We build training models for railway schools, each to order for a single customer. The schools now want a powered classroom model of a hand-pushed hydraulic ballast tamper with one tamping head, standing on its own piece of track.

1. About 20 a year. It should cost us no more than 3,500 EUR to make.
2. Scale 1:3, track included. At full size the rail centres are 1,500 mm apart and a sleeper is 250 mm wide.
3. No more than 750 x 750 mm on the table, 850 mm high and 30 kg, so that two people can carry it. The mains adapter may lie beside it.
4. It rolls at least 160 mm along the track by hand, and stays on the rails when shoved at 0.5 m/s.
5. Under power, the head crosses at least 170 mm of track. The pick tips go from 35 mm below the rail heads to 40 mm above. Each full stroke takes 12 s at most, and neither motion exceeds 25 mm/s.
6. The picks shake visibly: at least 8 mm in all at the tips, no more than 6 times a second. Open, they straddle a sleeper; they close by at least 30 mm.
7. They work in air or in loose light grit, up to 5 N.
8. 12 V and 45 W at the machine. No oil, fuel or pressure in the classroom, though pupils must recognise engine, tank and hoses.
9. Powered parts move only while somebody holds a control. One button cuts everything, and the head then stays where it is.
10. A steady sideways lean of 50 N on the controls, anywhere in the travel, must not tip it over.
11. Dry indoor use. Schools must be able to replace motors, switches and bearings with hand tools.
12. We are a small machining and welding shop. Tooling for the whole design may cost 1,500 EUR, and our deburring tumbler takes nothing longer than 300 mm.

---

**What a classroom does to a tall machine**

The scale fixes the track: 500 mm between rail centres, and picks at least 83 mm apart. I make it 84. A board 678 mm square, 682 with its edge trim, holds 574 mm rails. I put the machine at 14 kg, about 10 kg of which crosses the track, and the display at 13 kg.

The hard load is the lean. With the head raised, the control panel stands 588 mm above the table. The carriage's rollers are 238 mm apart and run at z 84, so on its own weight it tips at 98 N x 119 / 504 = 23 N. With the carriage 100 mm off centre, the trolley's load acts 179 mm from the nearer rail, and it tips at 137 x 179 / 511 = 48 N. Neither reaches 50 N. The gauge is fixed, and rollers further apart would take stroke from the traverse, so I hook both down instead. Bent keepers on the column feet reach under the cross beams with 0.5 mm of play. A steel lug under each side member reaches under the rail head with 1 mm.

The same lugs end the travel. Blocks on the rail heads would be simpler, but they would hold nothing down. Each lug runs between two rubber rings screwed to the rail's web, which allow 92 mm each way and leave 12 mm of rail beyond the leading axle. A shove at 0.5 m/s is 0.5 x 14 x 0.5² = 1.75 J, shared by two rings. I estimate a peak of 650 N on each lug, still to be tested. At its root that gives 650 x 32.5 / (14 x 8² / 6) = 141 MPa, and the pull on its toe adds some 40 by estimate, against 235 for S235. The carriage then pulls on its 2 mm keepers too, which has to be worked out before release.

Carried at a tilt, the trolley's 14 kg would run into the buffers. A thumb screw in the rear right wheel fork therefore locks it in mid-travel: wound down, it reaches 8 mm into a hole in the rail head. With the display stood on end it would take 137 N along the rail. As it holds one side only, a front wheel's flange would add up to 137 x 321 / 337 = 130 N across, which makes 189 N in all. The lugs' play would let the rear rise by 1.8 mm, so this would act 7.8 mm below the fork. Over the 6.4 mm³ of its M5 core that is some 230 MPa, about all that mild steel bears, so the model must be carried near level and never stood on end. A second screw in the rear left fork, whose thread and rail hole exist, has to be added; at 88 N it would see 107 MPa.

**Carrying and lifting the head**

One round mast would be cheapest, but the panel sits 205 mm in front of the middle, so a 50 N lean twists with 10 N m and a round mast can't resist that. A profiled linear guide could, at a price that the cost target doesn't welcome. I use two 20 mm aluminium columns 275 mm apart, tied by a top beam, with the lift screw midway. In a sideways lean the front column takes 50 x 342.5 / 275 = 62 N at 461 mm above its foot. That is 29 N m over the tapped foot's 765 mm³, or 38 MPa. The M8 screw below must clamp with some 10 kN to keep the joint shut; its torque is still to be set.

Bronze bushes in two welded steel sleeves guide the head over 255 mm. The sleeves are bored in line after welding, since welding pulls them.

A belt or rack lift would rely on its gearbox or a brake to hold the head with the power off. A Tr10 x 2 screw behind a worm gearmotor locks itself. At 300 rpm it lifts at 10 mm/s. The head weighs about 50 N; the drive is rated for 250 N, which at 30% screw efficiency takes 250 x 0.002 / (2π x 0.3) = 0.27 N m of the motor's 0.3. Its fuse allows that only for short pulls. A deep-groove bearing in the top beam, clamped both ways, takes the thrust, and an Oldham coupling keeps it off the gearbox. Pressed in, the bearing would need a press to change; clamped as it is, it can have sliding fits. Two collars pinned to the screw are the solid stops, so a stall there puts no thrust on bearing or columns. The nut stands on a 52 mm tower. Set on the deck, it would leave the screw reaching below the rocker's pivot with the head raised.

Two slit clamps on the front column carry the lift's limit switches. With only 3 mm left between clamp and guide bush at the stops, they could pinch a finger. They leave 25 mm, a finger's room, and 55 mm switch levers reach across it.

**Crossing, shaking and squeezing**

The carriage runs on four rubber-tyred rollers inside the cross beams' channels. A 12 rpm worm gearmotor drives the left pair by chain, 10 to 16 teeth: 7.5 rpm x π x 52 mm = 20 mm/s. Its rated 20 N needs 20 x 0.026 x 10/16 = 0.33 N m of the motor's 1 N m. The tyres slip at about 30 N, which protects the gearbox.

Real hydraulics are ruled out, so four electric motors do the work, and a printed tank with dry hoses shows where the oil would be. The mock engine hides a 900 rpm gearmotor. A round belt slows it 3:1 to a shaft with a 0.7 mm throw, and a rod rocks the frame that carries both picks. The rod acts 41.3 mm from the pivot and the tips hang 274 mm below it, so they move 2 x 0.7 x 274 / 41.3 = 9.3 mm, five times a second. A real machine shakes its picks against each other. Here they swing together, which needs one rod and is easy to watch.

For the squeeze, a small screw would need reversing and two more switches. An oval cam needs one button and a motor that turns one way. It turns each arm 5.9°, so each tip closes 162 x sin 5.9° = 16.7 mm. A spring opens them with 28 N at 40 mm below the pivots, or 6.9 N at a tip, which beats the 5 N of grit.

A programmable controller with encoders could run a cycle by itself. It would cost more and be harder for a school to mend. Spring-return selectors, push buttons and four limit switches do what is asked. The two green buttons look alike, so a symbol behind each control shows what it does, engraved through the panel's white skin to its black core. The latching red button holds in one relay that feeds every motor, and each motor has a resettable fuse below its stall current.

**Shapes that twenty a year can pay for**

A mould for the control box alone would exceed the tooling budget. The box, tanks, engine and belt guard are therefore sintered in PA12 with 2.5 mm walls, which also lets me put bosses and hose sockets inside. Frames are S235 sections and laser-cut plate, welded in jigs. Pads are faced, and sleeves and pivots cut in line, after welding. The carriage bars, at 264 mm, fit the tumbler; the deck, top beam, cross beams and rails don't, so their edges are broken by 0.3 mm on the mill. Columns, bushes, wheels and pulleys are turned from bar. Motors, screw, chain, bearings and switches are bought.

**Leads, assembly and service**

Leads hang in loops long enough for each travel, and clips keep the side switches' leads clear of axle and chain. All but the mains adapter's cord end in keyed plugs on the relay board, and the panel's leads let it lie beside the box.

The trolley rolls on from the ends of the rails before the buffers shut it in. The carriage is set into the channels, then come columns, keepers and head. The top beam follows, its screw wound into the nut on the way down, and the columns are tightened with the head as the gauge. With one end's two buffers out, the trolley rolls off again.

The eccentric shaft's bearings need a press, and the rod's are bonded in. Screws hold the shaft's block and the rod, so we sell both as spares with their bearings fitted. They cost a school more than bare bearings.

**Check against the brief**

- Volume and tooling: no piece needs a mould or die, but the welding and drilling jigs are not costed. Cost: not costed. Sintered covers, stock sections, the cam and relay control serve it. Jigs and model must be costed before release, against 1,500 and 3,500 EUR.
- Scale: met, 500 mm between rail centres. Straddling a sleeper: met on nominal sizes, with 84 mm between open picks against 83.3, but 0.1 mm at each cam face costs 0.6, so cam and arms need tolerances. The display has no sleeper; the customer must still say whether it needs one. Shaking picks would swing over its edges but not strike it: it would lie under the 50 mm rails, and at the lower solid stop, 4 mm past the switch point, the tips are still 50 - (42 + 4) = 4 mm above it.
- Size: met, 682 mm square and about 750 mm high. At the end of its travel the console stays 5 mm inside the outer face of the edge trim.
- Mass: 27 kg by estimate, to be weighed.
- Hand travel: met, 184 mm. The 0.5 m/s shove: to be tested.
- Traverse: met, 195 mm between switch points in 10 s.
- Lift: met, from 42 mm below the rail heads to 45 above at the switch points, in 9 s.
- Speeds: met, 20 and 10 mm/s.
- Shake: met, 9.3 mm at 5 a second. Squeeze: met, 33 mm.
- Grit: the cam needs about 0.76 N m of its motor's 1 N m, which is close to what the motor's fuse holds; a motor and fuse with more reserve must be chosen, then tested in grit.
- Supply: met, 12 V x 3.4 A = 41 W with all motors at their rating.
- No oil, fuel or pressure: met, mock engine, tanks and hoses are dry but in plain view. Dry indoor use: met, frames are painted and rails blackened.
- Hold-to-run and cut-off: met by the circuit's logic, to be tested on the first relay board. Holding the head: met, the lift screw locks itself: its thread rises 4.0°, and friction of 0.1 holds 5.7°.
- Lean: met by calculation on estimated masses, to be tested: hooked down, the whole model tips only at 265 x 213 / 588 = 96 N. Above 30 N the carriage first skids to its stop.
- Service: met for motors and switches, which are held by screws or nuts, and for all ball bearings. The wheels' tap out, the lift screw's slides out once gearbox, motor plate, cross pin, nut and cap are off, and those of eccentric shaft and rod come fitted in screwed-on spares. Missed for the bronze bushes on columns and axles, which are pressed or bonded in. How a school could change them has still to be worked out, and the drawing has no answer to it yet.

Some weak spots remain open. The keepers' play lets the panel rock by about 2 mm. The trolley has no brake, so it needs a level table, and somebody must remember to wind its screw down before the model is carried, and not to stand it on end. The picks stay 140 mm from the rail centres, so they can't show tamping right beside a rail. The customer has yet to be asked about the level table and this gap. A jammed pick can load the rod with 0.4 N m / 0.7 mm = 570 N, and more near dead centre. A 624 bearing's static rating is below 500 N, so a rod that yields has to be designed.

design.py (build123d, millimetres) builds the pieces and their assembly, and ends with product, the parts list, where each made piece names the folder of its shop programs. Its other words: bodies: what moves as one, the first standing still; joins: how the copies of a body hold; joints: a tree, each at 0 in the pose drawn; stops: copies that meet at the end of a range; loops: pins that close a linkage; couples: gears, screws, belts and cables; followers: pushed along until they touch; springs: their two ends; cables: drawn only; order: each copy with the way it comes from, and how far; show: about six seconds of the product at work; beside: lies by the product; yearly: how many are made in a year; spec: the ratings, loads, sizes and flows of such a product; drives: what moves each axis; tools: tool points with their payload. Part 1 of 4:

FILE: design.py
"""Powered teaching model of a single-head ballast tamper, on its display track.

A hand-pushed trolley stands on two rails. A carriage crosses it and carries two columns. The head slides on the
columns, hung from a lift screw; a mock engine shakes its two picks, and a cam squeezes them together.
x runs across the track, y along it. On the carriage and the head, u is x measured from the plane of the columns.
"""

import math
from typing import NamedTuple

from build123d import *


X, Y, Z = Vector(1, 0, 0), Vector(0, 1, 0), Vector(0, 0, 1)
SIDES = (-1, 1)
ABOVE = (Align.CENTER, Align.CENTER, Align.MIN)
BELOW = (Align.CENTER, Align.CENTER, Align.MAX)

# ---------------------------------------------------------------- standard parts
PITCH = {2: 0.4, 3: 0.5, 4: 0.7, 5: 0.8, 6: 1, 8: 1.25, 10: 1.5, 15: 1}  # ISO coarse threads, and the fine one of a KM2 bearing nut
CLEAR = {2: 2.4, 3: 3.4, 4: 4.5, 5: 5.5, 8: 9, 10: 10.5}
NUT = {2: (4, 1.6), 6: (10, 5.2), 10: (16, 8.4)}  # ISO 4032: across flats, height
WASHER = {3: (3.2, 7, 0.5), 4: (4.3, 9, 0.8), 10: (10.5, 24, 2)}  # ISO 7089; the largest is a wide washer
BEARING = {"688": (8, 16, 5, 10.6), "608": (8, 22, 7, 12.5), "624": (4, 13, 5, 6.9), "6802": (15, 24, 5, 17.9)}  # bore, outside, width, inner ring
SEAT_PRESS, JOURNAL_PRESS, BOND_GAP = 0.01, 0.008, 0.03  # seats are M7 and journals k5; the gap is for retaining compound
SLIDE_PLAY = 0.01  # the lift screw's bearing is clamped, so its seat is H7 and its journal g6: it comes out without a press
SEAT = {name: size[1] - SEAT_PRESS for name, size in BEARING.items()} | {"6802": BEARING["6802"][1] + SLIDE_PLAY}
SINK = {3: 6.8, 4: 9.1, 8: 18}  # seats of ISO 10642 heads
CLINCH_HOLE = 4.2  # M3 self-clinching nut
TAPPING_PILOT = {2.2: 1.7, 2.9: 2.3}
LEAD_IN, SMALL_LEAD_IN = 0.4, 0.3
EDGE_BREAK = 0.3  # milled on the cut edges of deck, beams and rails, which are too long for the tumbler
SHAFT_FLAT = 0.5
SHEET_T, BEND_R = 2, 2

# ---------------------------------------------------------------- display
FOOT_D, FOOT_H, FOOT_Y = 30, 9, 280
BOARD_W, BOARD_T = 678, 18
BOARD_TOP = FOOT_H + BOARD_T
TRIM_TOP, TRIM_WALL = 15, 2
TRIM_SIDE, TRIM_L = BOARD_T + TRIM_WALL, BOARD_W + 2 * TRIM_WALL
TRIM_SCREW_X = 220
NAMEPLATE_W, NAMEPLATE_D, NAMEPLATE_T, NAMEPLATE_Y = 300, 70, 2, -269
GAUGE = 500
RAIL_L, RAIL_H, RAIL_FOOT_W, RAIL_FOOT_T = 574, 50, 40, 5
RAIL_HEAD_W, RAIL_HEAD_H, RAIL_WEB, RAIL_FILLET, RAIL_CROWN = 22, 14, 10, 3, 2
RAIL_SCREWS = (-200, 0, 200)
RAIL_TOP = BOARD_TOP + RAIL_H
ADAPTER, ADAPTER_AT = (52, 115, 32), (420, -302)

# ---------------------------------------------------------------- trolley
BEAM_L, BEAM_W, BEAM_H, BEAM_WALL, BEAM_Y = 584, 25, 24, 4, 137.5
BEAM_Z = RAIL_TOP + 3
BEAM_TOP = BEAM_Z + BEAM_H
SIDE_W, SIDE_WALL, SIDE_X = 30, 5, 248
SIDE_L = 2 * BEAM_Y - BEAM_W
FORK_W, FORK_H, FORK_GAP, FORK_BACK, FORK_REACH = 45, 20, 30, 9, 33
WHEEL_PIN_L, FORK_EARS = 45, 44.6  # the pin's shoulder is longer than the milled ears are wide, so the nut locks on it and leaves the bearings free
WHEEL_D, WHEEL_W, FLANGE_D, FLANGE_T, WHEEL_BORE = 32, 27, 40, 1.5, 13
WHEEL_Y, WHEEL_Z = BEAM_Y + BEAM_W / 2 + FORK_REACH, RAIL_TOP + WHEEL_D / 2
PARK_D, PARK_L, PARK_HEAD, PARK_HOLE = 5, 35, (16, 10), (6, 10)  # thumb screw that locks the trolley to a rail for carrying
PARK_Y = BEAM_Y + (BEAM_W + FORK_BACK) / 2
WHEEL_PIN_D, PIN_THREAD, PIN_THREAD_L = BEARING["688"][0], 6, 9.5
RING_D, RING_BORE, RING_T = 10.4, 8.2, 1.4
SWITCH_L, SWITCH_H, SWITCH_T, SWITCH_PITCH, SWITCH_BASE = 20, 10, 6.4, 9.5, 3  # KW12 microswitch
SIDE_SWITCH_X, SIDE_SWITCH_Y = SIDE_X - SIDE_WALL / 2, -113
LEVER_ROOT, LEVER_T, LEVER_W, SIDE_SWING, COLUMN_SWING = (8, SWITCH_H - SWITCH_BASE), 0.4, 4, 14.5, 17
SIDE_PRESS, COLUMN_PRESS = 5.5, 7  # how far a lever is pressed at the solid stop; it trips at 3
THIN_LEAD, CLIP_W, CLIP_T, CLIP_REACH, CLIP_LOOP = 2.5, 8, 2, 8.5, 4.5  # P-clips of the side switches' leads
SIDE_CLIP_IN, SIDE_CLIP_Y, MEMBER_CLIP_Y = SIDE_W - 5, -56, -2
BUFFER_D, BUFFER_T, BUFFER_PIN_L = 24, 14, 15  # end stops of the travel: rubber rings on the inner side of each rail's web
LUG_W, LUG_H, LUG_T, LUG_CORNER = 14, 42, 8, 1.5  # under each side member, between the buffers
LUG_SIDE_GAP, LUG_TOE_GAP = 2.5, 1  # beside the rail and under its head
RAIL_SPARE = 12  # of rail beyond the leading axle when the lugs meet their buffers
TRAVEL = RAIL_L / 2 - WHEEL_Y - RAIL_SPARE
BUFFER_Y, BUFFER_RISE = TRAVEL + (LUG_T + BUFFER_D) / 2, (RAIL_FOOT_T + RAIL_H - RAIL_HEAD_H) / 2

# ---------------------------------------------------------------- carriage
CARRIAGE_X, TRAVERSE = 13, 100
ROLLER_D, ROLLER_W, ROLLER_U = 52, 14, 119
ROLLER_RIBS, GROOVE_D, GROOVE_DEPTH = 40, 3, 0.7
HUB_D, TYRE_STRETCH = 36, 0.6
STOP_L, STOP_W, STOP_H = 20, 15, 12  # end stops in the channels
STOP_X = TRAVERSE + ROLLER_U + math.sqrt(STOP_H * (ROLLER_D - STOP_H)) + STOP_L / 2
AXLE_Z = BEAM_Z + BEAM_WALL + ROLLER_D / 2
BAR_L, BAR_T, BAR_LOW, BAR_END, BAR_HIGH, BAR_CREST = 264, 6, 5, 9, 17, 82  # heights from the axle
BAR_BACK = -13.5  # from the middle of its cross beam
BAR_FRONT, FRAME_TOP = BAR_BACK - BAR_T, AXLE_Z + BAR_HIGH
MEMBER_W, MEMBER_T, MEMBER_U = 20, 8, 74
MEMBER_L, MEMBER_Y = 2 * BEAM_Y - BAR_T, BAR_BACK - BAR_T / 2
BUSH_BORE, BUSH_SEAT, BUSH_FLANGE_D, END_FLOAT = 6, 8, 9.5, 0.2
BUSH_L = -BAR_FRONT - ROLLER_W / 2 - END_FLOAT
AXLE_D, AXLE_FLAT_L = BUSH_BORE - 0.05, 8
AXLE_START = BAR_FRONT - END_FLOAT
STUB_L = ROLLER_W / 2 - AXLE_START
AXLE_L = STUB_L + 2 * BEAM_Y
PAD_W, PAD_D, PAD_T, WELD_CHAMFER, COLUMN_FOOT_T = 48, 30, 7, 5, 12
PAD_Y, FOOT_BOLT_U, FOOT_BOLT_Y = BAR_BACK + PAD_D / 2, 18, 6.5  # from the column
COLUMN_FOOT_Y = PAD_Y + 0.5
KEEPER_W, KEEPER_H, KEEPER_TOE, KEEPER_GAP, KEEPER_SCREW_U = 36, 49, 18, 0.5, 10  # hooks under the cross beams
KEEPER_Y, KEEPER_Z = COLUMN_FOOT_Y + PAD_D / 2 + SHEET_T, BEAM_Z - KEEPER_GAP - SHEET_T
KNOB_D, KNOB_Y, KNOB_SEAT = 19, -143, 8
KNOB_Z = FRAME_TOP + 9

# traverse drive: worm gearmotor of the JGY-370 pattern and an 04C chain
WORM_BOX, WORM_NOSE, WORM_CAN_D, WORM_CAN_L = (46, 32, 21.5), 15, 24.4, 31
WORM_HOLES = [(x, s * 9) for x in (-9, 24) for s in SIDES]
WORM_SHAFT_D, WORM_SHAFT_L = 6, 14.5
WORM_TAIL, WORM_CAN_Z = WORM_BOX[0] - WORM_NOSE + WORM_CAN_L, -12.5
TRAVERSE_MOTOR_U, TRAVERSE_MOTOR_Y, TRAVERSE_MOTOR_Z = -90, -71, 147
CHAIN_Y, CHAIN_PITCH, CHAIN_LINKS, CHAIN_ROLLER, CHAIN_INSIDE, CHAIN_W = -58, 6.35, 28, 3.3, 3.2, 7
AXLE_TEETH, MOTOR_TEETH, SPROCKET_T, SPROCKET_HUB_D, SPROCKET_HUB_L = 16, 10, 2.8, 13, 8
SPROCKET_SCREW = 6.5  # from the chain's plane
CHAIN_SPAN = Vector(TRAVERSE_MOTOR_U + ROLLER_U, 0, TRAVERSE_MOTOR_Z - AXLE_Z)
BRACKET_W, BRACKET_H, BRACKET_FOOT, BRACKET_LEFT, BRACKET_SCREWS, CHAIN_SETTING = 42, 51, 49, 16, (32, 43), 2
TANK_W, TANK_FRONT, TANK_BACK, TANK_TOP, TANK_SHOULDER, TANK_EDGE = 73, -124, -42, 218, 16, 7
TANK_STEP, TANK_STEP_TOP = 5, 145
TANK_LUG_L, TANK_LUG_T, TANK_SCREWS, TANK_SLOT = 24, 8, (-34, -24), (12, 38)
TANK_TOP_PORT, TANK_FRONT_PORTS, TANK_PORT_Z, TANK_LEAD_Y = (-80, -62), (-85, -64), 206, -108
SHELL = 2.5  # wall of the printed covers
HOSE_D, HOSE_HOLE, HOSE_GROMMET_D = 6, 6, 8
HOSE_SOCKET_D, HOSE_SOCKET_L = 11, 12  # inside the oil tank

# ---------------------------------------------------------------- columns, top beam and lift
COLUMN_D, COLUMN_L, TOP_THREAD, STUD_HIGH = 20, 534, 10, 22
FOOT_THREAD, FOOT_THREAD_L = 8, 20
STUD_LEAD_IN, COLUMN_LEAD_IN, STUD_RUN_OUT = 1.2, 0.8, 5
TOP_Z = FRAME_TOP + COLUMN_L
TOP_L, TOP_W, TOP_WALL, TOP_END_H, TOP_H, TOP_CREST = 330, 66, 7, 21, 33, 58
TOP_LEAD_U, LEAD_HOLE, THRUST_SHOULDER_D = -21, 7, 21
PLATE_L, PLATE_T, PLATE_Y, PLATE_SCREW_Y, PLATE_LEAD = 84, 6, -14, 33.5, (-2, -27)
PLATE_SCREWS = [(s * (TOP_W - TOP_WALL) / 2, PLATE_Y + t * PLATE_SCREW_Y) for s in SIDES for t in SIDES]
PLATE_Z = TOP_Z + TOP_H
PLATE_TOP = PLATE_Z + PLATE_T
LEG_R, LEG_D, LEG_H, CASE_D, CASE_H = 18, 8, 20, 41, 13
LEGS = [(LEG_R * math.cos(math.radians(a)), LEG_R * math.sin(math.radians(a))) for a in (-55, 55, 180)]
CAN_D, CAN_U, CAN_Z, CAN_Y, CAN_L, CAN_BOSS_D, CAN_BOSS_L = 41, -27, 28, -26, 58, 19, 7
CAN_RIM, CASE_LID, CASE_TERMINAL = (51, 54), 3, (-11, -2)
LIFT_SHAFT_D, LIFT_SHAFT_L = 8, 12
OLDHAM_D, OLDHAM_L, OLDHAM_BORE_L, OLDHAM_SCREW = 20, 25, 9.5, 4.5
COUPLING_D, COUPLING_UP, COUPLING_DOWN, COUPLING_STUB, COUPLING_STUB_D = 17.6, 24, 26, 9, LIFT_SHAFT_D - 0.02  # from the bearing's top
JOURNAL_D, JOURNAL_L, COUPLING_TAIL_D = BEARING["6802"][0] - SLIDE_PLAY, 5.5, 13.5
LOCK_THREAD, LOCK_THREAD_Z, LOCK_LEAD_IN, LOCK_NUT_D, LOCK_NUT_T = 15, (-14.5, -6.5), 0.7, 25, 5  # KM2 bearing nut
LOCK_SPACER_BORE, LOCK_SPACER_T = 15.25, 3
CAP, CAP_SCREWS = (46, 30, 3), [(s * 17, 0) for s in SIDES]  # holds the thrust bearing down
COUPLING_SOCKET, CROSS_PIN_D, CROSS_PIN_L, CROSS_PIN_Z = 15, 3, 14, -20
THRUST_Z = TOP_Z + TOP_WALL
SCREW_D, SCREW_LEAD = 10, 2  # Tr10 x 2
SCREW_TOP = COUPLING_SOCKET - COUPLING_DOWN
LIFT_DOWN, LIFT_UP = 57, 38  # to the stop collars; at the top a finger's 25 mm stay between fuel tank and top beam
STOP_COLLAR_D, STOP_COLLAR_BORE, STOP_COLLAR_L = 14, 10.2, 10  # pinned to the lead screw
CLAMP_OUT, CLAMP_H, CLAMP_SLIT, CLAMP_FACE, CLAMP_SHORT, CLAMP_LONG = 27, 10, 1.5, 4.5, 23, 32
CLAMP_SCREW_X, CLAMP_SWITCH_X, CLAMP_SEAT = 17.5, 22, 11
CLAMP_GAP = 25  # a finger's room, left between a guide bush and its clamp at the solid stop
LOW_CLAMP_Z, LOW_CLAMP_TURN, HIGH_CLAMP_Z, HIGH_CLAMP_TURN = 172, 22, 582, 30

# ---------------------------------------------------------------- head
DECK_W, DECK_T, DECK_TOP, DECK_END, DECK_BACK, DECK_TAIL = 123, 4, 446, 158, 127, 44
DECK_Z = DECK_TOP - DECK_T
DECK_WINDOWS = [((0, -98), (64, 32)), ((8, 78), (46, 64))]
ROD_WINDOW = (9, 23)
DECK_PORTS = [(-55, -25), (-55, -75), (-55, -146), (-28, -146), (0, -70)]  # hose ends
SLEEVE_D, SLEEVE_SEAT = 28, 24
GUIDE_D, GUIDE_FLANGE, GUIDE_NOSE_D, GUIDE_NOSE, GUIDE_SPIGOT, GUIDE_BORE, GUIDE_PRESS = 32, 16, 23, 9, 16, 20.2, 0.04
SLEEVE_LOW = LOW_CLAMP_Z + CLAMP_H / 2 + CLAMP_GAP + LIFT_DOWN + GUIDE_NOSE + GUIDE_FLANGE
SLEEVE_HIGH = HIGH_CLAMP_Z - CLAMP_H / 2 - CLAMP_GAP - LIFT_UP - GUIDE_NOSE - GUIDE_FLANGE
SLEEVE_L = SLEEVE_HIGH - SLEEVE_LOW
TOWER_D, TOWER_H, TOWER_BORE, TOWER_SCREW_U = 30, 52, 16, 11.5
LEAD_NUT_D, LEAD_NUT_L, LEAD_NUT_FLANGE_D, LEAD_NUT_FLANGE = 15.9, 16, 30, 4
TOWER_TOP = DECK_TOP + TOWER_H
STOP_COLLARS_Z = (TOWER_TOP - LEAD_NUT_L - LIFT_DOWN - STOP_COLLAR_L, TOWER_TOP + LEAD_NUT_FLANGE + LIFT_UP)
SCREW_L = THRUST_Z + SCREW_TOP - STOP_COLLARS_Z[0]
CROSS_PINS_Z = (THRUST_Z + CROSS_PIN_Z, *[z + STOP_COLLAR_L / 2 for z in STOP_COLLARS_Z])
BAR_STOCK_W, BAR_STOCK_H = 15, 20  # console arms and engine bearers
BEARER_TOP = DECK_TOP + BAR_STOCK_H
STRIP_W, STRIP_T, STRIP_ENDS = 10, 3, ((-49, -52), (-41, 58))
STRIP_SPAN = Vector(STRIP_ENDS[1]) - Vector(STRIP_ENDS[0])

# mock engine
ENGINE_U, ENGINE_Y, CRANKCASE, ENGINE_BASE_D, ENGINE_BASE_T = 8, 70, (84, 72, 90), 100, 4
BEARER_U, ENGINE_SCREW_Y, CORNER_R = 35, 43, 5
ENGINE_SCREWS = [(s * BEARER_U, t * ENGINE_SCREW_Y) for s in SIDES for t in SIDES]
CRANKCASE_TOP = BEARER_TOP + CRANKCASE[2]
FUEL_TANK, FUEL_TANK_Y, FUEL_SCREW_Y, FILLER_D, FILLER_SEAM = (96, 102, 42), 3, 30, 22, 1
RECOIL_D, RECOIL_L, RECOIL_EDGE, RECOIL_Y, RECOIL_Z, RECOIL_VENTS = 44, 22, 7, 72, 528, 10
DRAIN_U, DRAIN_Z = 25, 478
SMALL_Y, SMALL_Z = 76, 512
GEARMOTOR_D, GEARMOTOR_L, GEARMOTOR_OFFSET, GEARMOTOR_BOSS, GEARMOTOR_SHAFT_L = 37, 46, 7, (12, 6), 21  # 37 mm gearmotor
GEARMOTOR_HOLES = [(15.5 * math.cos(math.radians(a)), GEARMOTOR_OFFSET + 15.5 * math.sin(math.radians(a))) for a in (30, 90, 150)]
BELT_SETTING = 4  # the motor slides so far in its slots

# belt drive and eccentric
SHAFT_Y, SHAFT_Z, SHAFT_D = -42, 462, BEARING["608"][0]
BLOCK_U, BLOCK_L, BLOCK_W, BLOCK_H, BLOCK_SCREW_Y = 36, 26, 42, 32, 16
BLOCK_BORE, BLOCK_SHOULDER, DISTANCE_D, DISTANCE_L = 19, 2, 21.8, BLOCK_L - 2 * BEARING["608"][2]
COLLAR_D, COLLAR_L, THROW, PULLEY_PLAY = 12, 6, 0.7, 0.02
BACK_U, BACK_SCREWS = BLOCK_U + BLOCK_L, [(s * BLOCK_SCREW_Y, 9) for s in SIDES]  # the guard's back plate
BELT_U, BELT_D, BIG_R, SMALL_R, PULLEY_W, PULLEY_LIP = 73, 3, 43.5, 14.5, 8, 1
BIG_HUB_D, BIG_HUB_U, BIG_SCREW_U, LIGHTENING_D, LIGHTENING_R = 20, 86, 81.5, 18, 25
SMALL_HUB_D, SMALL_HUB_U, SMALL_SCREW_U = 16, 84, 80.5
BELT_SPAN = Vector(0, SMALL_Y - SHAFT_Y, SMALL_Z - SHAFT_Z)
BELT_WAY = BELT_SPAN.normalized()
GEARMOTOR_AT = Vector(0, SMALL_Y, SMALL_Z) - BELT_WAY * GEARMOTOR_OFFSET
BIG_HUB, SMALL_HUB = (BIG_HUB_D, BELT_U - BIG_HUB_U), (SMALL_HUB_D, BELT_U - SMALL_HUB_U)  # diameter, where it starts; the hubs point outward
PULLEY_SPACER_L = BELT_U - PULLEY_W / 2 - BACK_U
SHAFT_L = BIG_HUB_U - BLOCK_U
GUARD_U, GUARD_W, GUARD_BIG_R, GUARD_SMALL_R, GUARD_EDGE = BACK_U + SHEET_T, 32, 52, 25, 4
GUARD_POSTS, GUARD_POST_D, GUARD_SEAT = (60, 88), 10, 4  # along the belt
GUARD_SCREWS = [Vector(0, SHAFT_Y, SHAFT_Z) + BELT_WAY * s for s in GUARD_POSTS]
STAY_W, STAY_FOOT, STAY_H, STAY_REACH, STAY_KNEE = 36, 26, 72, 48, 27
STAY_SCREWS = [(s * 10, 19) for s in SIDES]  # along the guard, and inward from it

# rocker, arms and picks
ROD_L, ROD_T, ROD_EYE_D, ROD_W, ROD_SPACER_D, ROD_SPACER_T, POST_D, POST_BORE = 100, 5, 19, 10, 6.8, 1, 10, 4.2
ROD_Y, ROD_U = SHAFT_Y + THROW, BLOCK_U - COLLAR_L - ROD_SPACER_T - ROD_T
ROCKER_Z = SHAFT_Z - ROD_L
ARM_T, CHEEK_T, CHEEK_EDGE, PIVOT_HOLE, PIVOT_BORE = 8, 3, 10, 8, 5.2
PIVOT_D, PIVOT_L = PIVOT_HOLE - 0.05, ARM_T + 0.8
CHEEK_U = PIVOT_L / 2 + CHEEK_T
POST_L, POST_NOSE, POST_CHAMFER = ROD_U - CHEEK_U, 2, 1
HANGER_W, HANGER_GAP, HANGER_CROTCH = 52, 20, 11
CAM_Z, CAM_T, CAM_MAJOR, CAM_MINOR, CAM_NOSE_R = 300, 7, 19, 14, 11
ARM_Y, ARM_Z, ARM_BOSS, ARM_W, ARM_UP, ARM_DOWN = 30, 250, 11, 12, 70, 90
# The spring gives 28 N with the picks open and 46 N with them shut: 7 and 11 N at a tip.
SPRING_DROP, SPRING_D, SPRING_WIRE, SPRING_COILS, SPRING_L, SPRING_FREE = 40, 14, 1.4, 9, 36, 49
SPIGOT_ROOT_D, SPIGOT_TIP_D, SPIGOT_L, SPIGOT_FLANGE = 10.8, 8.4, 9, 1.5
# The picks stand a 1:3 sleeper's width apart, and go down to 4 mm over the board, beside the rail's foot.
PICK_Y, PICK_T, PICK_TIP_Z, PICK_SHANK, PICK_BLADE, PICK_POINT, PICK_BLADE_L = 42, 6, BOARD_TOP + 4 + LIFT_DOWN, 12, 20, 10, 48
PICK_SCREWS_Z = (167, 183)
ARM_SWING, ARM_STOP_DROP, HEEL_Y = 8, 20, (-19, -29)  # a heel meets the stop sleeve at this angle; the cam turns the arms 6 degrees
HEEL_X = ARM_STOP_DROP * math.sin(math.radians(ARM_SWING)) - ARM_Y * math.cos(math.radians(ARM_SWING)) + PIVOT_D / 2

# console
BOX_U, BOX_Y, BOX = 6, -205, (136, 78, 81)
CONSOLE_ARM_U, CONSOLE_ARM_ENDS, CONSOLE_SCREWS_Y, BOX_SCREWS_Y = 48, (-243, -95), (-148, -105), (-18, 22)
BOX_FLOOR, PANEL_T, PANEL_SCREW = 3, 3, (62.5, 32)
PANEL_SCREWS = [(s * PANEL_SCREW[0], t * PANEL_SCREW[1]) for s in SIDES for t in SIDES]
PANEL_Z = BEARER_TOP + BOX[2]
PANEL_TOP = PANEL_Z + PANEL_T
CONTROLS_Y, BUTTONS_X, BUTTON_HOLE, SELECTORS_X, SELECTOR_HOLE = 2, (-50, -29, -8), 12, (24.5, 50), 16
# Symbols behind the controls: power, shake, squeeze, left and right, down and up
LEGEND_Y, LEGEND_DEPTH = 18, 0.4
LEGEND_ARROW = [(-3.5, -0.6), (0.5, -0.6), (0.5, -2), (3.5, 0), (0.5, 2), (0.5, 0.6), (-3.5, 0.6)]
LEGEND_WAVE = [(-5, -2.3), (-2.5, 0.7), (0, -2.3), (2.5, 0.7), (5, -2.3), (5, -0.7), (2.5, 2.3), (0, -0.7), (-2.5, 2.3), (-5, -0.7)]
LEGEND_ARROWS = [(BUTTONS_X[2] - 4.5, 0), (BUTTONS_X[2] + 4.5, 180), (SELECTORS_X[0] - 6, 180), (SELECTORS_X[0] + 6, 0), (SELECTORS_X[1] - 6, -90), (SELECTORS_X[1] + 6, 90)]
JACK_AT, JACK_HOLE, FLOOR_SLOT, BACK_SLOT = (32, 27), 8, ((-8, 28), (58, 12)), ((-34, 40), (30, 12))
TIE_BAR, TIE_ARMS, TIE_Y, TIE_Z = 3.5, (-41, -6, 21), 25, 18
PCB, PCB_Y, PCB_RISE, PCB_HOLE, PCB_PROPS = (114, 50, 1.6), -8, 28, (53, 21), [(-27.5, -19), (16.5, -19), (-20, 11), (20, 11)]
PCB_HOLES = [(s * PCB_HOLE[0], t * PCB_HOLE[1]) for s in SIDES for t in SIDES]
PCB_Z = BEARER_TOP + PCB_RISE
SOCKET_ROW = 19  # no two sockets take the same plug
BACK_SOCKETS = {"engine motor": -44, "upper limit": -31.5, "lift motor": -19, "squeeze motor": -7.5, "traverse motor": 3, "left limit": 12.5, "right limit": 24, "lower limit": 39.5}
FRONT_SOCKETS = {"buttons": -38, "traverse selector": -19, "lift selector": 2, "supply": 38}
SOCKETS = {name: (x, row * SOCKET_ROW) for row, places in ((1, BACK_SOCKETS), (-1, FRONT_SOCKETS)) for name, x in places.items()}


# ================================================================ features
class Drilling(NamedTuple):
    """A hole made from the point at, along a direction. A blind one ends in the drill's point."""
    at: tuple
    along: Vector
    d: float
    depth: float
    blind: bool = False
    tap: bool = False
    ream: bool = False
    sink: float = 0

    @property
    def core(self):
        return round(self.d - PITCH[self.d], 2) if self.tap else self.d

    @property
    def drilled(self):
        """Depth of the drill's full diameter."""
        return self.depth + (3 * PITCH[self.d] if self.tap and self.blind else 0)


def drill(holes):
    for h in holes:
        with Locations(Plane(h.at, z_dir=h.along)):
            Cylinder(h.d / 2, h.depth, align=ABOVE, mode=Mode.SUBTRACT)
            if h.sink:
                Cone(h.sink / 2, h.d / 2, (h.sink - h.d) / 2, align=ABOVE, mode=Mode.SUBTRACT)
            if h.blind:
                Cylinder(h.core / 2, h.drilled, align=ABOVE, mode=Mode.SUBTRACT)
                with Locations((0, 0, h.drilled)):
                    Cone(h.core / 2, 0, h.core / 2 / math.tan(math.radians(59)), align=ABOVE, mode=Mode.SUBTRACT)


def through(points, d, t, **kind):
    """Holes from the top of a plate of thickness t."""
    return [Drilling((x, y, t), -Z, d, t, **kind) for x, y in points]


def rod(d, z0, z1, at=(0, 0), mode=Mode.ADD):
    with Locations((*at, z0)):
        Cylinder(d / 2, z1 - z0, align=ABOVE, mode=mode)


def bore(d, z0, z1, at=(0, 0)):
    rod(d, z0, z1, at, Mode.SUBTRACT)


def block(xs, ys, zs, mode=Mode.ADD):
    with Locations((sum(xs) / 2, sum(ys) / 2, sum(zs) / 2)):
        Box(xs[1] - xs[0], ys[1] - ys[0], zs[1] - zs[0], mode=mode)


def span(size, middle=0):
    return middle - size / 2, middle + size / 2


def rims(part, *circles):
    """The round edges about the z axis with these (diameter, height)."""
    return [e for e in part.edges().filter_by(GeomType.CIRCLE) for d, z in circles
            if abs(e.radius - d / 2) < 1e-4 and (e.arc_center - Vector(0, 0, z)).length < 1e-4]


def outline(points, plane=Plane.XY):
    with BuildSketch(plane) as sketch:
        with BuildLine():
            Polyline(*points, close=True)
        make_face()
    return sketch.sketch


def loop(r0, r1, distance):
    """The path round two wheels, one at the origin and one on the x axis."""
    c = (r0 - r1) / distance
    s = math.sqrt(1 - c * c)
    with BuildLine() as path:
        ThreePointArc((r0 * c, r0 * s), (-r0, 0), (r0 * c, -r0 * s))
        Line((r0 * c, -r0 * s), (distance + r1 * c, -r1 * s))
        ThreePointArc((distance + r1 * c, -r1 * s), (distance + r1, 0), (distance + r1 * c, r1 * s))
        Line((distance + r1 * c, r1 * s), (r0 * c, r0 * s))
    return path.wire()


def hexagon(across, z0, z1):
    with BuildSketch(Plane.XY.offset(z0)) as sketch:
        RegularPolygon(across / 2, 6, major_radius=False)
    extrude(sketch.sketch, z1 - z0)


def bent_foot(xs, length):
    """A foot bent along the x axis, from the lower edge of an upright sheet toward +z."""
    out = BEND_R + SHEET_T
    with BuildSketch(Plane.YZ.offset(xs[0])) as section:
        with Locations((out, out)):
            Circle(out)
            Circle(BEND_R, mode=Mode.SUBTRACT)
        Rectangle(out, out, align=Align.MIN, mode=Mode.INTERSECT)
        with Locations((0, out)):
            Rectangle(SHEET_T, length - out, align=Align.MIN)
    extrude(section.sketch, xs[1] - xs[0], dir=X)


# ================================================================ display
BOARD_HOLES = through([(s * GAUGE / 2, y) for s in SIDES for y in RAIL_SCREWS], CLEAR[4], BOARD_T)
BOARD_PILOTS = [Drilling(tuple(way * BOARD_W / 2 + way.cross(Z) * s * TRIM_SCREW_X + Z * BOARD_T / 2), -way, 2, 16, blind=True) for way in (X, -X, Y, -Y) for s in SIDES]
TRIM_HOLES = [Drilling((s * TRIM_SCREW_X, 0, TRIM_WALL + BOARD_T / 2), Y, 3.4, TRIM_WALL, sink=6.1) for s in SIDES]
RAIL_HOLES = [Drilling((x, 0, 0), Z, 4, 9, blind=True, tap=True) for x in RAIL_SCREWS] + [
    Drilling((s * BUFFER_Y, RAIL_WEB / 2, BUFFER_RISE), -Y, PIN_THREAD, RAIL_WEB, tap=True) for s in SIDES] + [
    Drilling((PARK_Y, 0, RAIL_H), -Z, PARK_HOLE[0], PARK_HOLE[1], blind=True)]
BUFFER_HOLES = through([(0, 0)], WHEEL_PIN_D, BUFFER_T)


def make_display_board():
    with BuildPart() as board:
        Box(BOARD_W, BOARD_W, BOARD_T, align=ABOVE)
        drill(BOARD_HOLES + BOARD_PILOTS)
    return board.part


def make_edge_trim():
    with BuildPart() as trim:
        mitred = [(-TRIM_L / 2, 0), (TRIM_L / 2, 0), (TRIM_L / 2 - TRIM_TOP, TRIM_TOP), (TRIM_TOP - TRIM_L / 2, TRIM_TOP)]
        extrude(outline(mitred), TRIM_SIDE, dir=Z)
        block(span(TRIM_L), (TRIM_WALL, TRIM_TOP), (TRIM_WALL, TRIM_SIDE), Mode.SUBTRACT)
        drill(TRIM_HOLES)
    return trim.part


def make_nameplate():
    with BuildPart() as plate:
        with BuildSketch():
            Rectangle(NAMEPLATE_W, NAMEPLATE_D)
        extrude(amount=NAMEPLATE_T)
    return plate.part


def make_rail():
    neck = RAIL_H - RAIL_HEAD_H
    half = [(RAIL_FOOT_W / 2, 0), (RAIL_FOOT_W / 2, RAIL_FOOT_T), (RAIL_WEB / 2, RAIL_FOOT_T), (RAIL_WEB / 2, neck), (RAIL_HEAD_W / 2, neck), (RAIL_HEAD_W / 2, RAIL_H)]
    with BuildPart() as rail:
        with BuildSketch(Plane.YZ) as section:
            Polygon(*half, *[(-y, z) for y, z in reversed(half)], align=None)
            fillet([v for v in section.vertices() if abs(abs(v.X) - RAIL_WEB / 2) < 1e-6], RAIL_FILLET)
            fillet(section.vertices().group_by(Axis.Y)[-1], RAIL_CROWN)
        extrude(amount=RAIL_L / 2, both=True)
        drill(RAIL_HOLES)
    return rail.part


def make_rail_buffer():
    with BuildPart() as buffer:
        with BuildSketch():
            Circle(BUFFER_D / 2)
        extrude(amount=BUFFER_T)
        drill(BUFFER_HOLES)
    return buffer.part


# ================================================================ trolley
BEAM_HOLES = [Drilling((s * STOP_X, 0, 0), Z, CLEAR[4], BEAM_WALL, sink=SINK[4]) for s in SIDES]
STOP_HOLES = through([(0, 0)], 4, STOP_H, tap=True)
FORK_HOLES = [Drilling((0, -FORK_W / 2, FORK_REACH), Y, WHEEL_PIN_D, FORK_W, ream=True),
              Drilling((FORK_H / 2, 0, FORK_BACK / 2), -X, PARK_D, FORK_H, tap=True)]  # all forks are alike; one takes the travel lock


def side_member_holes(side):
    clip = through([(-SIDE_CLIP_Y, SIDE_CLIP_IN)], 3, SIDE_WALL, tap=True) if side < 0 else []
    return [Drilling((side * (SIDE_SWITCH_Y + s * SWITCH_PITCH / 2), SIDE_WALL / 2, BEAM_H), -Z, 2, 5, blind=True, tap=True) for s in SIDES] + clip


def make_cross_beam():
    with BuildPart() as beam:
        with BuildSketch(Plane.YZ):
            Rectangle(BEAM_W, BEAM_H, align=(Align.CENTER, Align.MIN))
            with Locations((0, BEAM_WALL)):
                Rectangle(BEAM_W - 2 * BEAM_WALL, BEAM_H, align=(Align.CENTER, Align.MIN), mode=Mode.SUBTRACT)
        extrude(amount=BEAM_L / 2, both=True)
        drill(BEAM_HOLES)
    return beam.part


def make_stop_block():
    with BuildPart() as stop:
        Box(STOP_L, STOP_W, STOP_H, align=ABOVE)
        drill(STOP_HOLES)
    return stop.part


def side_member(side):
    with BuildPart() as member:
        with BuildSketch(Plane.YZ):
            Rectangle(SIDE_W, SIDE_WALL, align=Align.MIN)
            Rectangle(SIDE_WALL, BEAM_H, align=Align.MIN)
        extrude(amount=SIDE_L / 2, both=True)
        drill(side_member_holes(side))
    return member.part


def make_left_side_member():
    return side_member(-1)


def make_right_side_member():
    return side_member(1)


def make_stop_lug():
    """Meets the rail's buffers, with its toe under the rail's head so that it can't ride over them. x runs inward from the middle of the rail."""
    stem, tip = RAIL_HEAD_W / 2 + LUG_SIDE_GAP, RAIL_WEB / 2 + LUG_SIDE_GAP
    toe = RAIL_TOP - RAIL_HEAD_H - LUG_TOE_GAP - BEAM_Z
    with BuildPart() as lug:
        with BuildSketch() as sketch:
            Polygon((stem + LUG_W, 0), (stem, 0), (stem, toe), (tip, toe), (tip, -LUG_H), (tip + LUG_W, -LUG_H), align=None)
            fillet([v for v in sketch.vertices() if v.Y < toe / 2], LUG_CORNER)
        extrude(amount=LUG_T)
    return lug.part


def make_wheel_fork():
    with BuildPart() as fork:
        with BuildSketch(Plane.XZ):
            Rectangle(FORK_H, FORK_REACH, align=(Align.CENTER, Align.MIN))
            with Locations((0, FORK_REACH)):
                Circle(FORK_H / 2)
        extrude(amount=FORK_W / 2, both=True)
        block(span(FORK_H), span(FORK_GAP), (FORK_BACK, FORK_REACH + FORK_H), Mode.SUBTRACT)
        for outside in ((-FORK_W, -FORK_EARS / 2), (FORK_EARS / 2, FORK_W)):
            block(span(FORK_H), outside, (FORK_BACK, FORK_REACH + FORK_H), Mode.SUBTRACT)
        drill(FORK_HOLES)
    return fork.part


def make_rail_wheel():
    seat, deep = SEAT["688"], BEARING["688"][2]
    with BuildPart() as wheel:
        rod(FLANGE_D, 0, FLANGE_T)
        rod(WHEEL_D, FLANGE_T, WHEEL_W)
        bore(WHEEL_BORE, 0, WHEEL_W)
        bore(seat, 0, deep)  # seats of two 688 bearings
        bore(seat, WHEEL_W - deep, WHEEL_W)
        chamfer(rims(wheel, (FLANGE_D, 0), (FLANGE_D, FLANGE_T), (WHEEL_D, WHEEL_W), (seat, 0), (seat, WHEEL_W)), LEAD_IN)
    return wheel.part


def spacer(d, hole, length):
    with BuildPart() as ring:
        rod(d, 0, length)
        bore(hole, 0, length)
    return ring.part


def make_spacer_ring():
    return spacer(RING_D, RING_BORE, RING_T)


# ================================================================ carriage
BAR_HOLES = through([(s * ROLLER_U, 0) for s in SIDES], BUSH_SEAT, BAR_T, ream=True)
BRACKET_Y = TRAVERSE_MOTOR_Y + SHEET_T
CLIP_HOLES = [Drilling((MEMBER_CLIP_Y - MEMBER_Y, 0, 0), Z, 3, 4.8, blind=True, tap=True)]
MEMBER_HOLES = CLIP_HOLES + through([(KNOB_Y - MEMBER_Y, 0)], 3, MEMBER_T, tap=True) + through(
    [(y - MEMBER_Y, 0) for y in (*[BRACKET_Y - s for s in BRACKET_SCREWS], *TANK_SCREWS)], 4, MEMBER_T, tap=True)
FOOT_BOLTS = [(s * FOOT_BOLT_U, FOOT_BOLT_Y) for s in SIDES]
PAD_HOLES = through(FOOT_BOLTS, 5, PAD_T, tap=True)
COLUMN_FOOT_HOLES = [Drilling((0, 0, 0), Z, CLEAR[FOOT_THREAD], COLUMN_FOOT_T, sink=SINK[FOOT_THREAD])] + through(FOOT_BOLTS, CLEAR[5], COLUMN_FOOT_T) + [
    Drilling((s * KEEPER_SCREW_U, KEEPER_Y - SHEET_T, COLUMN_FOOT_T / 2), -Y, 4, 7.5, blind=True, tap=True) for s in SIDES]
KEEPER_SCREWS = [(s * KEEPER_SCREW_U, FRAME_TOP - COLUMN_FOOT_T / 2 - KEEPER_Z) for s in SIDES]
AXLE_HOLES = [Drilling((0, 0, 0), X, 3, 7, blind=True, tap=True)]
STUB_FLATS = [-AXLE_START]
AXLE_FLATS = [-AXLE_START, CHAIN_Y - SPROCKET_SCREW + BEAM_Y - AXLE_START, 2 * BEAM_Y - AXLE_START]
HUB_HOLES = [Drilling((HUB_D / 2, 0, ROLLER_W / 2), -X, 4, HUB_D / 2 - 1, tap=True)]
TYRE_HOLES = [Drilling((ROLLER_D / 2, 0, ROLLER_W / 2), -X, CLEAR[4], (ROLLER_D - HUB_D) / 2 + 1)]
GROOVE_R = ROLLER_D / 2 + GROOVE_D / 2 - GROOVE_DEPTH
BRACKET_FOOT_HOLES = [(-MEMBER_U - TRAVERSE_MOTOR_U, s) for s in BRACKET_SCREWS]
TANK_HOLES = [Drilling((TANK_TOP_PORT[0] + MEMBER_U, TANK_TOP_PORT[1], TANK_TOP - FRAME_TOP), -Z, HOSE_HOLE, HOSE_SOCKET_L)] + [
    Drilling((u + MEMBER_U, TANK_FRONT, TANK_PORT_Z - FRAME_TOP), Y, HOSE_HOLE, HOSE_SOCKET_L) for u in TANK_FRONT_PORTS]


def make_carriage_bar():
    half = [(BAR_L / 2, -BAR_LOW), (BAR_L / 2, BAR_END), (BAR_CREST, BAR_HIGH)]
    with BuildPart() as bar:
        with BuildSketch() as sketch:
            Polygon(*half, *[(-x, y) for x, y in reversed(half)], align=None)
            fillet([v for v in sketch.vertices() if abs(v.X) > BAR_CREST + 1], 1.5)
        extrude(amount=BAR_T)
        drill(BAR_HOLES)
    return bar.part


def long_member(holes):
    with BuildPart() as member:
        Box(MEMBER_L, MEMBER_W, MEMBER_T, align=ABOVE)
        drill(holes)
    return member.part


def make_left_long_member():
    return long_member(MEMBER_HOLES)


def make_right_long_member():
    return long_member(CLIP_HOLES)


def foot_plate(middle, thickness, holes):
    with BuildPart() as plate:
        with BuildSketch():
            with Locations((0, middle)):
                Rectangle(PAD_W, PAD_D)
        extrude(amount=thickness)
        drill(holes)
    return plate.part


def make_foot_pad():
    with BuildPart() as pad:
        add(foot_plate(PAD_Y, PAD_T, PAD_HOLES))
        chamfer(pad.edges().filter_by(Axis.X).group_by(Axis.Z)[-1].sort_by(Axis.Y)[0], WELD_CHAMFER)  # filled by the weld and faced with the pad
    return pad.part


def make_column_foot():
    return foot_plate(COLUMN_FOOT_Y, COLUMN_FOOT_T, COLUMN_FOOT_HOLES)


def make_keeper():
    """Hangs behind a cross beam with its toe under it, so that the carriage can neither tip nor lift."""
    with BuildPart() as keeper:
        block(span(KEEPER_W), (BEND_R + SHEET_T, KEEPER_H), (0, SHEET_T))
        chamfer(keeper.edges().filter_by(Axis.Z).group_by(Axis.Y)[-1], 2)
        bent_foot(span(KEEPER_W), KEEPER_TOE)
        drill(through(KEEPER_SCREWS, CLEAR[4], SHEET_T))
    return keeper.part


def make_axle_bush():
    with BuildPart() as bush:
        rod(BUSH_SEAT - BOND_GAP, 0, BAR_T)
        rod(BUSH_FLANGE_D, BAR_T, BUSH_L)
        bore(BUSH_BORE, 0, BUSH_L)
        chamfer(rims(bush, (BUSH_SEAT - BOND_GAP, 0), (BUSH_BORE, 0)), SMALL_LEAD_IN)
    return bush.part


def axle(length, flats):
    with BuildPart() as shaft:
        with BuildSketch(Plane.YZ):
            Circle(AXLE_D / 2)
        extrude(amount=length)
        chamfer(shaft.edges().filter_by(GeomType.CIRCLE), SMALL_LEAD_IN)
        for x in flats:  # under the set screws
            block(span(AXLE_FLAT_L, x), span(AXLE_D), (BUSH_BORE / 2 - SHAFT_FLAT, AXLE_D), Mode.SUBTRACT)
        drill(AXLE_HOLES)
    return shaft.part


def make_drive_axle():
    return axle(AXLE_L, AXLE_FLATS)


def make_stub_axle():
    return axle(STUB_L, STUB_FLATS)


def make_roller_hub():
    with BuildPart() as hub:
        rod(HUB_D, 0, ROLLER_W)
        bore(BUSH_BORE, 0, ROLLER_W)
        chamfer(rims(hub, (HUB_D, ROLLER_W), (BUSH_BORE, ROLLER_W), (BUSH_BORE, 0)), LEAD_IN)
        drill(HUB_HOLES)  # set screw
    return hub.part


def make_roller_tyre():
    with BuildPart() as tyre:
        with BuildSketch():
            Circle(ROLLER_D / 2)
            with PolarLocations(GROOVE_R, ROLLER_RIBS, start_angle=180 / ROLLER_RIBS):
                Circle(GROOVE_D / 2, mode=Mode.SUBTRACT)
            Circle((HUB_D - TYRE_STRETCH) / 2, mode=Mode.SUBTRACT)
        extrude(amount=ROLLER_W)
        drill(TYRE_HOLES)  # way to the set screw
    return tyre.part


def make_motor_bracket():
    xs, axis = (-BRACKET_LEFT, BRACKET_W - BRACKET_LEFT), TRAVERSE_MOTOR_Z - FRAME_TOP
    with BuildPart() as bracket:
        block(xs, (BEND_R + SHEET_T, BRACKET_H), (0, SHEET_T))
        chamfer(bracket.edges().filter_by(Axis.Z).group_by(Axis.Y)[-1], 3)
        bent_foot(xs, BRACKET_FOOT)
        drill(through([(y, axis + x) for x, y in WORM_HOLES], CLEAR[3], SHEET_T) + through([(0, axis)], WORM_SHAFT_D + 2, SHEET_T))
        with BuildSketch(Plane.XZ):  # slots that set the chain
            with Locations(*BRACKET_FOOT_HOLES):
                SlotOverall(CLEAR[4] + CHAIN_SETTING, CLEAR[4])
        extrude(amount=-SHEET_T, mode=Mode.SUBTRACT)
    return bracket.part


def tank_body(inset):
    """The oil tank's outside, or with an inset its room. The origin is on top of the long member."""
    low, top, step = -MEMBER_T, TANK_TOP - FRAME_TOP - inset, TANK_STEP_TOP - FRAME_TOP - inset
    with BuildPart() as body:
        block(span(TANK_W - 2 * inset), (TANK_FRONT + inset, TANK_BACK - inset), (low, top))
        fillet(body.edges().filter_by(Axis.Y).group_by(Axis.Z)[-1], TANK_SHOULDER - inset)
        fillet([e for f in body.faces().filter_by(Axis.Y) for e in f.edges() if e.center().Z > low + 1], TANK_EDGE - inset)
        with BuildSketch(Plane.XY.offset(low)):
            with Locations((0, TANK_FRONT - TANK_STEP + inset)):
                RectangleRounded(TANK_W - 2 * inset, 30, TANK_EDGE - inset, align=(Align.CENTER, Align.MIN))
        extrude(amount=step - low)
    return body.part


def make_oil_tank():
    with BuildPart() as tank:
        add(tank_body(0))
        add(tank_body(SHELL), mode=Mode.SUBTRACT)
        block(span(MEMBER_W + 0.6), (TANK_FRONT - TANK_STEP, TANK_BACK), (-MEMBER_T, 0), Mode.SUBTRACT)  # straddles the long member
        block(span(MEMBER_W - 2), (TANK_BACK, TANK_BACK + TANK_LUG_L), (0, TANK_LUG_T))
        block((-TANK_W / 2, -MEMBER_W), span(TANK_SLOT[0], CHAIN_Y), (-MEMBER_T, TANK_SLOT[1]), Mode.SUBTRACT)  # way of the chain
        block((MEMBER_W, TANK_W / 2), span(8, TANK_LEAD_Y), (-MEMBER_T, 4), Mode.SUBTRACT)  # way of the motor's lead
        drill(through([(0, y) for y in TANK_SCREWS], CLEAR[4], TANK_LUG_T))
        with Locations(*[Plane(h.at, z_dir=h.along).offset(SHELL / 2) for h in TANK_HOLES]):  # sockets of the hoses
            Cylinder(HOSE_SOCKET_D / 2, HOSE_SOCKET_L - SHELL / 2, align=ABOVE)
        drill(TANK_HOLES)
    return tank.part


# ================================================================ columns, top beam and lift
TOP_HOLES = through([(s * BEAM_Y, 0) for s in SIDES], CLEAR[TOP_THREAD], TOP_WALL) + through([(-BEAM_Y, -TOP_LEAD_U)], LEAD_HOLE, TOP_WALL)
TOP_THREADS = [Drilling((y, -u, TOP_H), -Z, 3, 8, blind=True, tap=True) for u, y in PLATE_SCREWS]
PLATE_HOLES = through(PLATE_SCREWS, CLEAR[3], PLATE_T, sink=6.2) + through(LEGS, 3, PLATE_T, tap=True)
CAP_THREADS = through([(y, -u) for u, y in CAP_SCREWS], 4, TOP_WALL, tap=True)
COUPLING_HOLES = [Drilling((COUPLING_TAIL_D / 2, 0, CROSS_PIN_Z), -X, CROSS_PIN_D, COUPLING_TAIL_D)]
COUPLING_FLAT_Z = COUPLING_UP + COUPLING_STUB - AXLE_FLAT_L / 2
STOP_COLLAR_HOLES = [Drilling((STOP_COLLAR_D / 2, 0, STOP_COLLAR_L / 2), -X, CROSS_PIN_D, STOP_COLLAR_D)]

COLUMN_HOLES = [Drilling((0, 0, 0), Z, FOOT_THREAD, FOOT_THREAD_L, blind=True, tap=True)]
CLAMP_HOLES = [Drilling((x, y, CLAMP_H / 2), -Y, CLEAR[d], 2 * CLAMP_FACE)
               for x, y, d in ((-CLAMP_SCREW_X, CLAMP_FACE, 3), *[(CLAMP_SWITCH_X + s * SWITCH_PITCH / 2, CLAMP_SEAT, 2) for s in SIDES])]


def make_column():
    with BuildPart() as column:
        rod(COLUMN_D, 0, COLUMN_L)
        rod(TOP_THREAD, COLUMN_L, COLUMN_L + STUD_HIGH)
        drill(COLUMN_HOLES)
        chamfer(rims(column, (TOP_THREAD, COLUMN_L + STUD_HIGH)), STUD_LEAD_IN)
        chamfer(rims(column, (COLUMN_D, 0), (COLUMN_D, COLUMN_L)), COLUMN_LEAD_IN)
    return column.part


def make_top_beam():
    seat, deep = SEAT["6802"], BEARING["6802"][2]
    half = [(TOP_L / 2, 0), (TOP_L / 2, TOP_END_H), (TOP_CREST, TOP_H)]
    with BuildPart() as beam:
        extrude(outline(half + [(-x, z) for x, z in reversed(half)], Plane.XZ), TOP_W / 2, both=True)
        block(span(TOP_L), span(TOP_W - 2 * TOP_WALL), (TOP_WALL, TOP_H), Mode.SUBTRACT)
        bore(THRUST_SHOULDER_D, 0, TOP_WALL)
        bore(seat, TOP_WALL - deep, TOP_WALL)  # seat of the 6802 bearing
        chamfer(rims(beam, (seat, TOP_WALL)), LEAD_IN)
        drill(TOP_HOLES + TOP_THREADS + CAP_THREADS)
    return beam.part


def make_motor_plate():
    with BuildPart() as plate:
        with BuildSketch():
            with Locations((0, PLATE_Y)):
                RectangleRounded(TOP_W, PLATE_L, 1)
            Circle(OLDHAM_D / 2 + 1, mode=Mode.SUBTRACT)
            with Locations(PLATE_LEAD):
                Circle(LEAD_HOLE / 2, mode=Mode.SUBTRACT)
        extrude(amount=PLATE_T)
        drill(PLATE_HOLES)
    return plate.part


def make_coupling():
    """Carries the lead screw in the thrust bearing, which a nut clamps against its shoulder."""
    end = COUPLING_UP + COUPLING_STUB
    with BuildPart() as coupling:
        rod(COUPLING_STUB_D, COUPLING_UP, end)
        rod(COUPLING_D, 0, COUPLING_UP)
        rod(JOURNAL_D, -JOURNAL_L, 0)
        rod(LOCK_THREAD, LOCK_THREAD_Z[0], -JOURNAL_L)
        rod(COUPLING_TAIL_D, -COUPLING_DOWN, LOCK_THREAD_Z[0])
        bore(SCREW_D, -COUPLING_DOWN, SCREW_TOP)
        drill([Drilling((0, 0, SCREW_TOP), Z, SCREW_D - 0.3, 1, blind=True)])
        chamfer(rims(coupling, (COUPLING_STUB_D, end), (COUPLING_D, COUPLING_UP), (COUPLING_TAIL_D, -COUPLING_DOWN), (SCREW_D, -COUPLING_DOWN)), LEAD_IN)
        chamfer(rims(coupling, (LOCK_THREAD, LOCK_THREAD_Z[0])), LOCK_LEAD_IN)
        block((LIFT_SHAFT_D / 2 - SHAFT_FLAT, LIFT_SHAFT_D), span(LIFT_SHAFT_D), span(AXLE_FLAT_L, COUPLING_FLAT_Z), Mode.SUBTRACT)
        drill(COUPLING_HOLES)
    return coupling.part


def make_bearing_cap():
    with BuildPart() as cap:
        with BuildSketch():
            RectangleRounded(*CAP[:2], 5)
            Circle(THRUST_SHOULDER_D / 2, mode=Mode.SUBTRACT)
            with Locations(*CAP_SCREWS):
                Circle(CLEAR[4] / 2, mode=Mode.SUBTRACT)
        extrude(amount=CAP[2])
    return cap.part


def make_lock_spacer():
    return spacer(COUPLING_D, LOCK_SPACER_BORE, LOCK_SPACER_T)


def make_stop_collar():
    """The lead nut meets one at each end of the lift, so a stall loads only screw and nut."""
    with BuildPart() as collar:
        rod(STOP_COLLAR_D, 0, STOP_COLLAR_L)
        bore(STOP_COLLAR_BORE, 0, STOP_COLLAR_L)
        chamfer(rims(collar, *[(d, z) for d in (STOP_COLLAR_D, STOP_COLLAR_BORE) for z in (0, STOP_COLLAR_L)]), SMALL_LEAD_IN)
        drill(STOP_COLLAR_HOLES)
    return collar.part


def make_switch_clamp():
    """A slit collar that carries nothing but its switch. The long ear lays the lever along the guide bush's flange."""
    with BuildPart() as collar:
        with BuildSketch() as sketch:
            Circle(CLAMP_OUT / 2)
            Rectangle(CLAMP_SHORT, 2 * CLAMP_FACE, align=(Align.MAX, Align.CENTER))
            with Locations((0, CLAMP_SEAT)):
                Rectangle(CLAMP_LONG, 2 * CLAMP_FACE, align=(Align.MIN, Align.MAX))
            fillet(sketch.vertices().filter_by(lambda v: abs(v.Y) > 1), 1.5)
            Circle(COLUMN_D / 2, mode=Mode.SUBTRACT)
            Rectangle(CLAMP_SHORT, CLAMP_SLIT, align=(Align.MAX, Align.CENTER), mode=Mode.SUBTRACT)
        extrude(amount=CLAMP_H)
        drill(CLAMP_HOLES)
    return collar.part


# ================================================================ head
BLOCK_SCREWS = [(BLOCK_U + BLOCK_L / 2, SHAFT_Y + s * BLOCK_SCREW_Y) for s in SIDES]
CONSOLE_SCREWS = [(BOX_U + s * CONSOLE_ARM_U, y) for s in SIDES for y in CONSOLE_SCREWS_Y]
TOWER_SCREWS = [(s * TOWER_SCREW_U, 0) for s in SIDES]
DECK_HOLES = (through([(ENGINE_U + u, ENGINE_Y + y) for u, y in ENGINE_SCREWS] + [(BACK_U - inward, y) for y, inward in STAY_SCREWS], 4, DECK_T, tap=True)
              + through(STRIP_ENDS, 3, DECK_T, tap=True) + through(TOWER_SCREWS, CLEAR[3], DECK_T))
HANGER_HOLES = through([(0, 0)], PIVOT_HOLE, ARM_T, ream=True)
TOWER_HOLES = [Drilling((*p, z), way, 3, 8, blind=True, tap=True) for z, way in ((0, Z), (TOWER_H, -Z)) for p in TOWER_SCREWS]
CONSOLE_ARM_HOLES = ([Drilling((y, 0, 0), Z, 4, 10, blind=True, tap=True) for y in CONSOLE_SCREWS_Y]
                     + [Drilling((BOX_Y + y, 0, BAR_STOCK_H), -Z, 4, 10, blind=True, tap=True) for y in BOX_SCREWS_Y])
BEARER_HOLES = through([(s * ENGINE_SCREW_Y, 0) for s in SIDES], CLEAR[4], BAR_STOCK_H)
BLOCK_HOLES = [Drilling((s * BLOCK_SCREW_Y, DECK_TOP - SHAFT_Z, BLOCK_L / 2), Y, 4, 8, blind=True, tap=True) for s in SIDES] + [
    Drilling((*p, BLOCK_L), -Z, 3, 8, blind=True, tap=True) for p in BACK_SCREWS]
SHAFT_HOLES = [Drilling((THROW, 0, -COLLAR_L), Z, 4, 8, blind=True, tap=True)]
BIG_PULLEY_HOLES = [Drilling((BIG_HUB_D / 2, 0, BELT_U - BIG_SCREW_U), -X, 4, BIG_HUB_D / 2 - 1, tap=True)] + [
    Drilling(tuple(way * LIGHTENING_R + Z * PULLEY_W / 2), -Z, LIGHTENING_D, PULLEY_W) for way in (X, Y, -X, -Y)]
SMALL_PULLEY_HOLES = [Drilling((SMALL_HUB_D / 2, 0, BELT_U - SMALL_SCREW_U), -X, 3, SMALL_HUB_D / 2 - 1, tap=True)]
STAY_HOLES = through([(-p.Y, p.Z - DECK_TOP) for p in GUARD_SCREWS], CLINCH_HOLE, SHEET_T)


def make_deck():
    half = [(DECK_W / 2, -DECK_END), (DECK_W / 2, DECK_BACK), (DECK_TAIL / 2, DECK_BACK), (DECK_TAIL / 2, DECK_END)]
    with BuildPart() as deck:
        with BuildSketch() as sketch:
            Polygon(*half, *[(-x, y) for x, y in reversed(half)], align=None)
            fillet(sketch.vertices(), 2)
            for centre, size in DECK_WINDOWS + [((ROD_U + ROD_T / 2, ROD_Y), ROD_WINDOW)]:
                with Locations(centre):
                    RectangleRounded(*size, 3, mode=Mode.SUBTRACT)
            for d, places in ((SLEEVE_D + 0.2, [(0, s * BEAM_Y) for s in SIDES]), (TOWER_BORE, [(0, 0)]), (HOSE_GROMMET_D, DECK_PORTS), (CLEAR[4], BLOCK_SCREWS + CONSOLE_SCREWS)):
                with Locations(*places):
                    Circle(d / 2, mode=Mode.SUBTRACT)
        extrude(amount=DECK_T)
        drill(DECK_HOLES)
    return deck.part


def make_sleeve():
    with BuildPart() as sleeve:
        rod(SLEEVE_D, 0, SLEEVE_L)
        bore(SLEEVE_SEAT, 0, SLEEVE_L)  # seat of both guide bushes, cut in line after welding
        chamfer(rims(sleeve, (SLEEVE_SEAT, 0), (SLEEVE_SEAT, SLEEVE_L)), LEAD_IN)
    return sleeve.part


def make_guide_bush():
    end = GUIDE_FLANGE + GUIDE_NOSE
    with BuildPart() as bush:
        rod(SLEEVE_SEAT + GUIDE_PRESS, -GUIDE_SPIGOT, 0)
        rod(GUIDE_D, 0, GUIDE_FLANGE)
        rod(GUIDE_NOSE_D, GUIDE_FLANGE, end)
        bore(GUIDE_BORE, -GUIDE_SPIGOT, end)
        chamfer(rims(bush, (SLEEVE_SEAT + GUIDE_PRESS, -GUIDE_SPIGOT), (GUIDE_D, 0), (GUIDE_D, GUIDE_FLANGE), (GUIDE_BORE, -GUIDE_SPIGOT), (GUIDE_BORE, end)), LEAD_IN)
    return bush.part
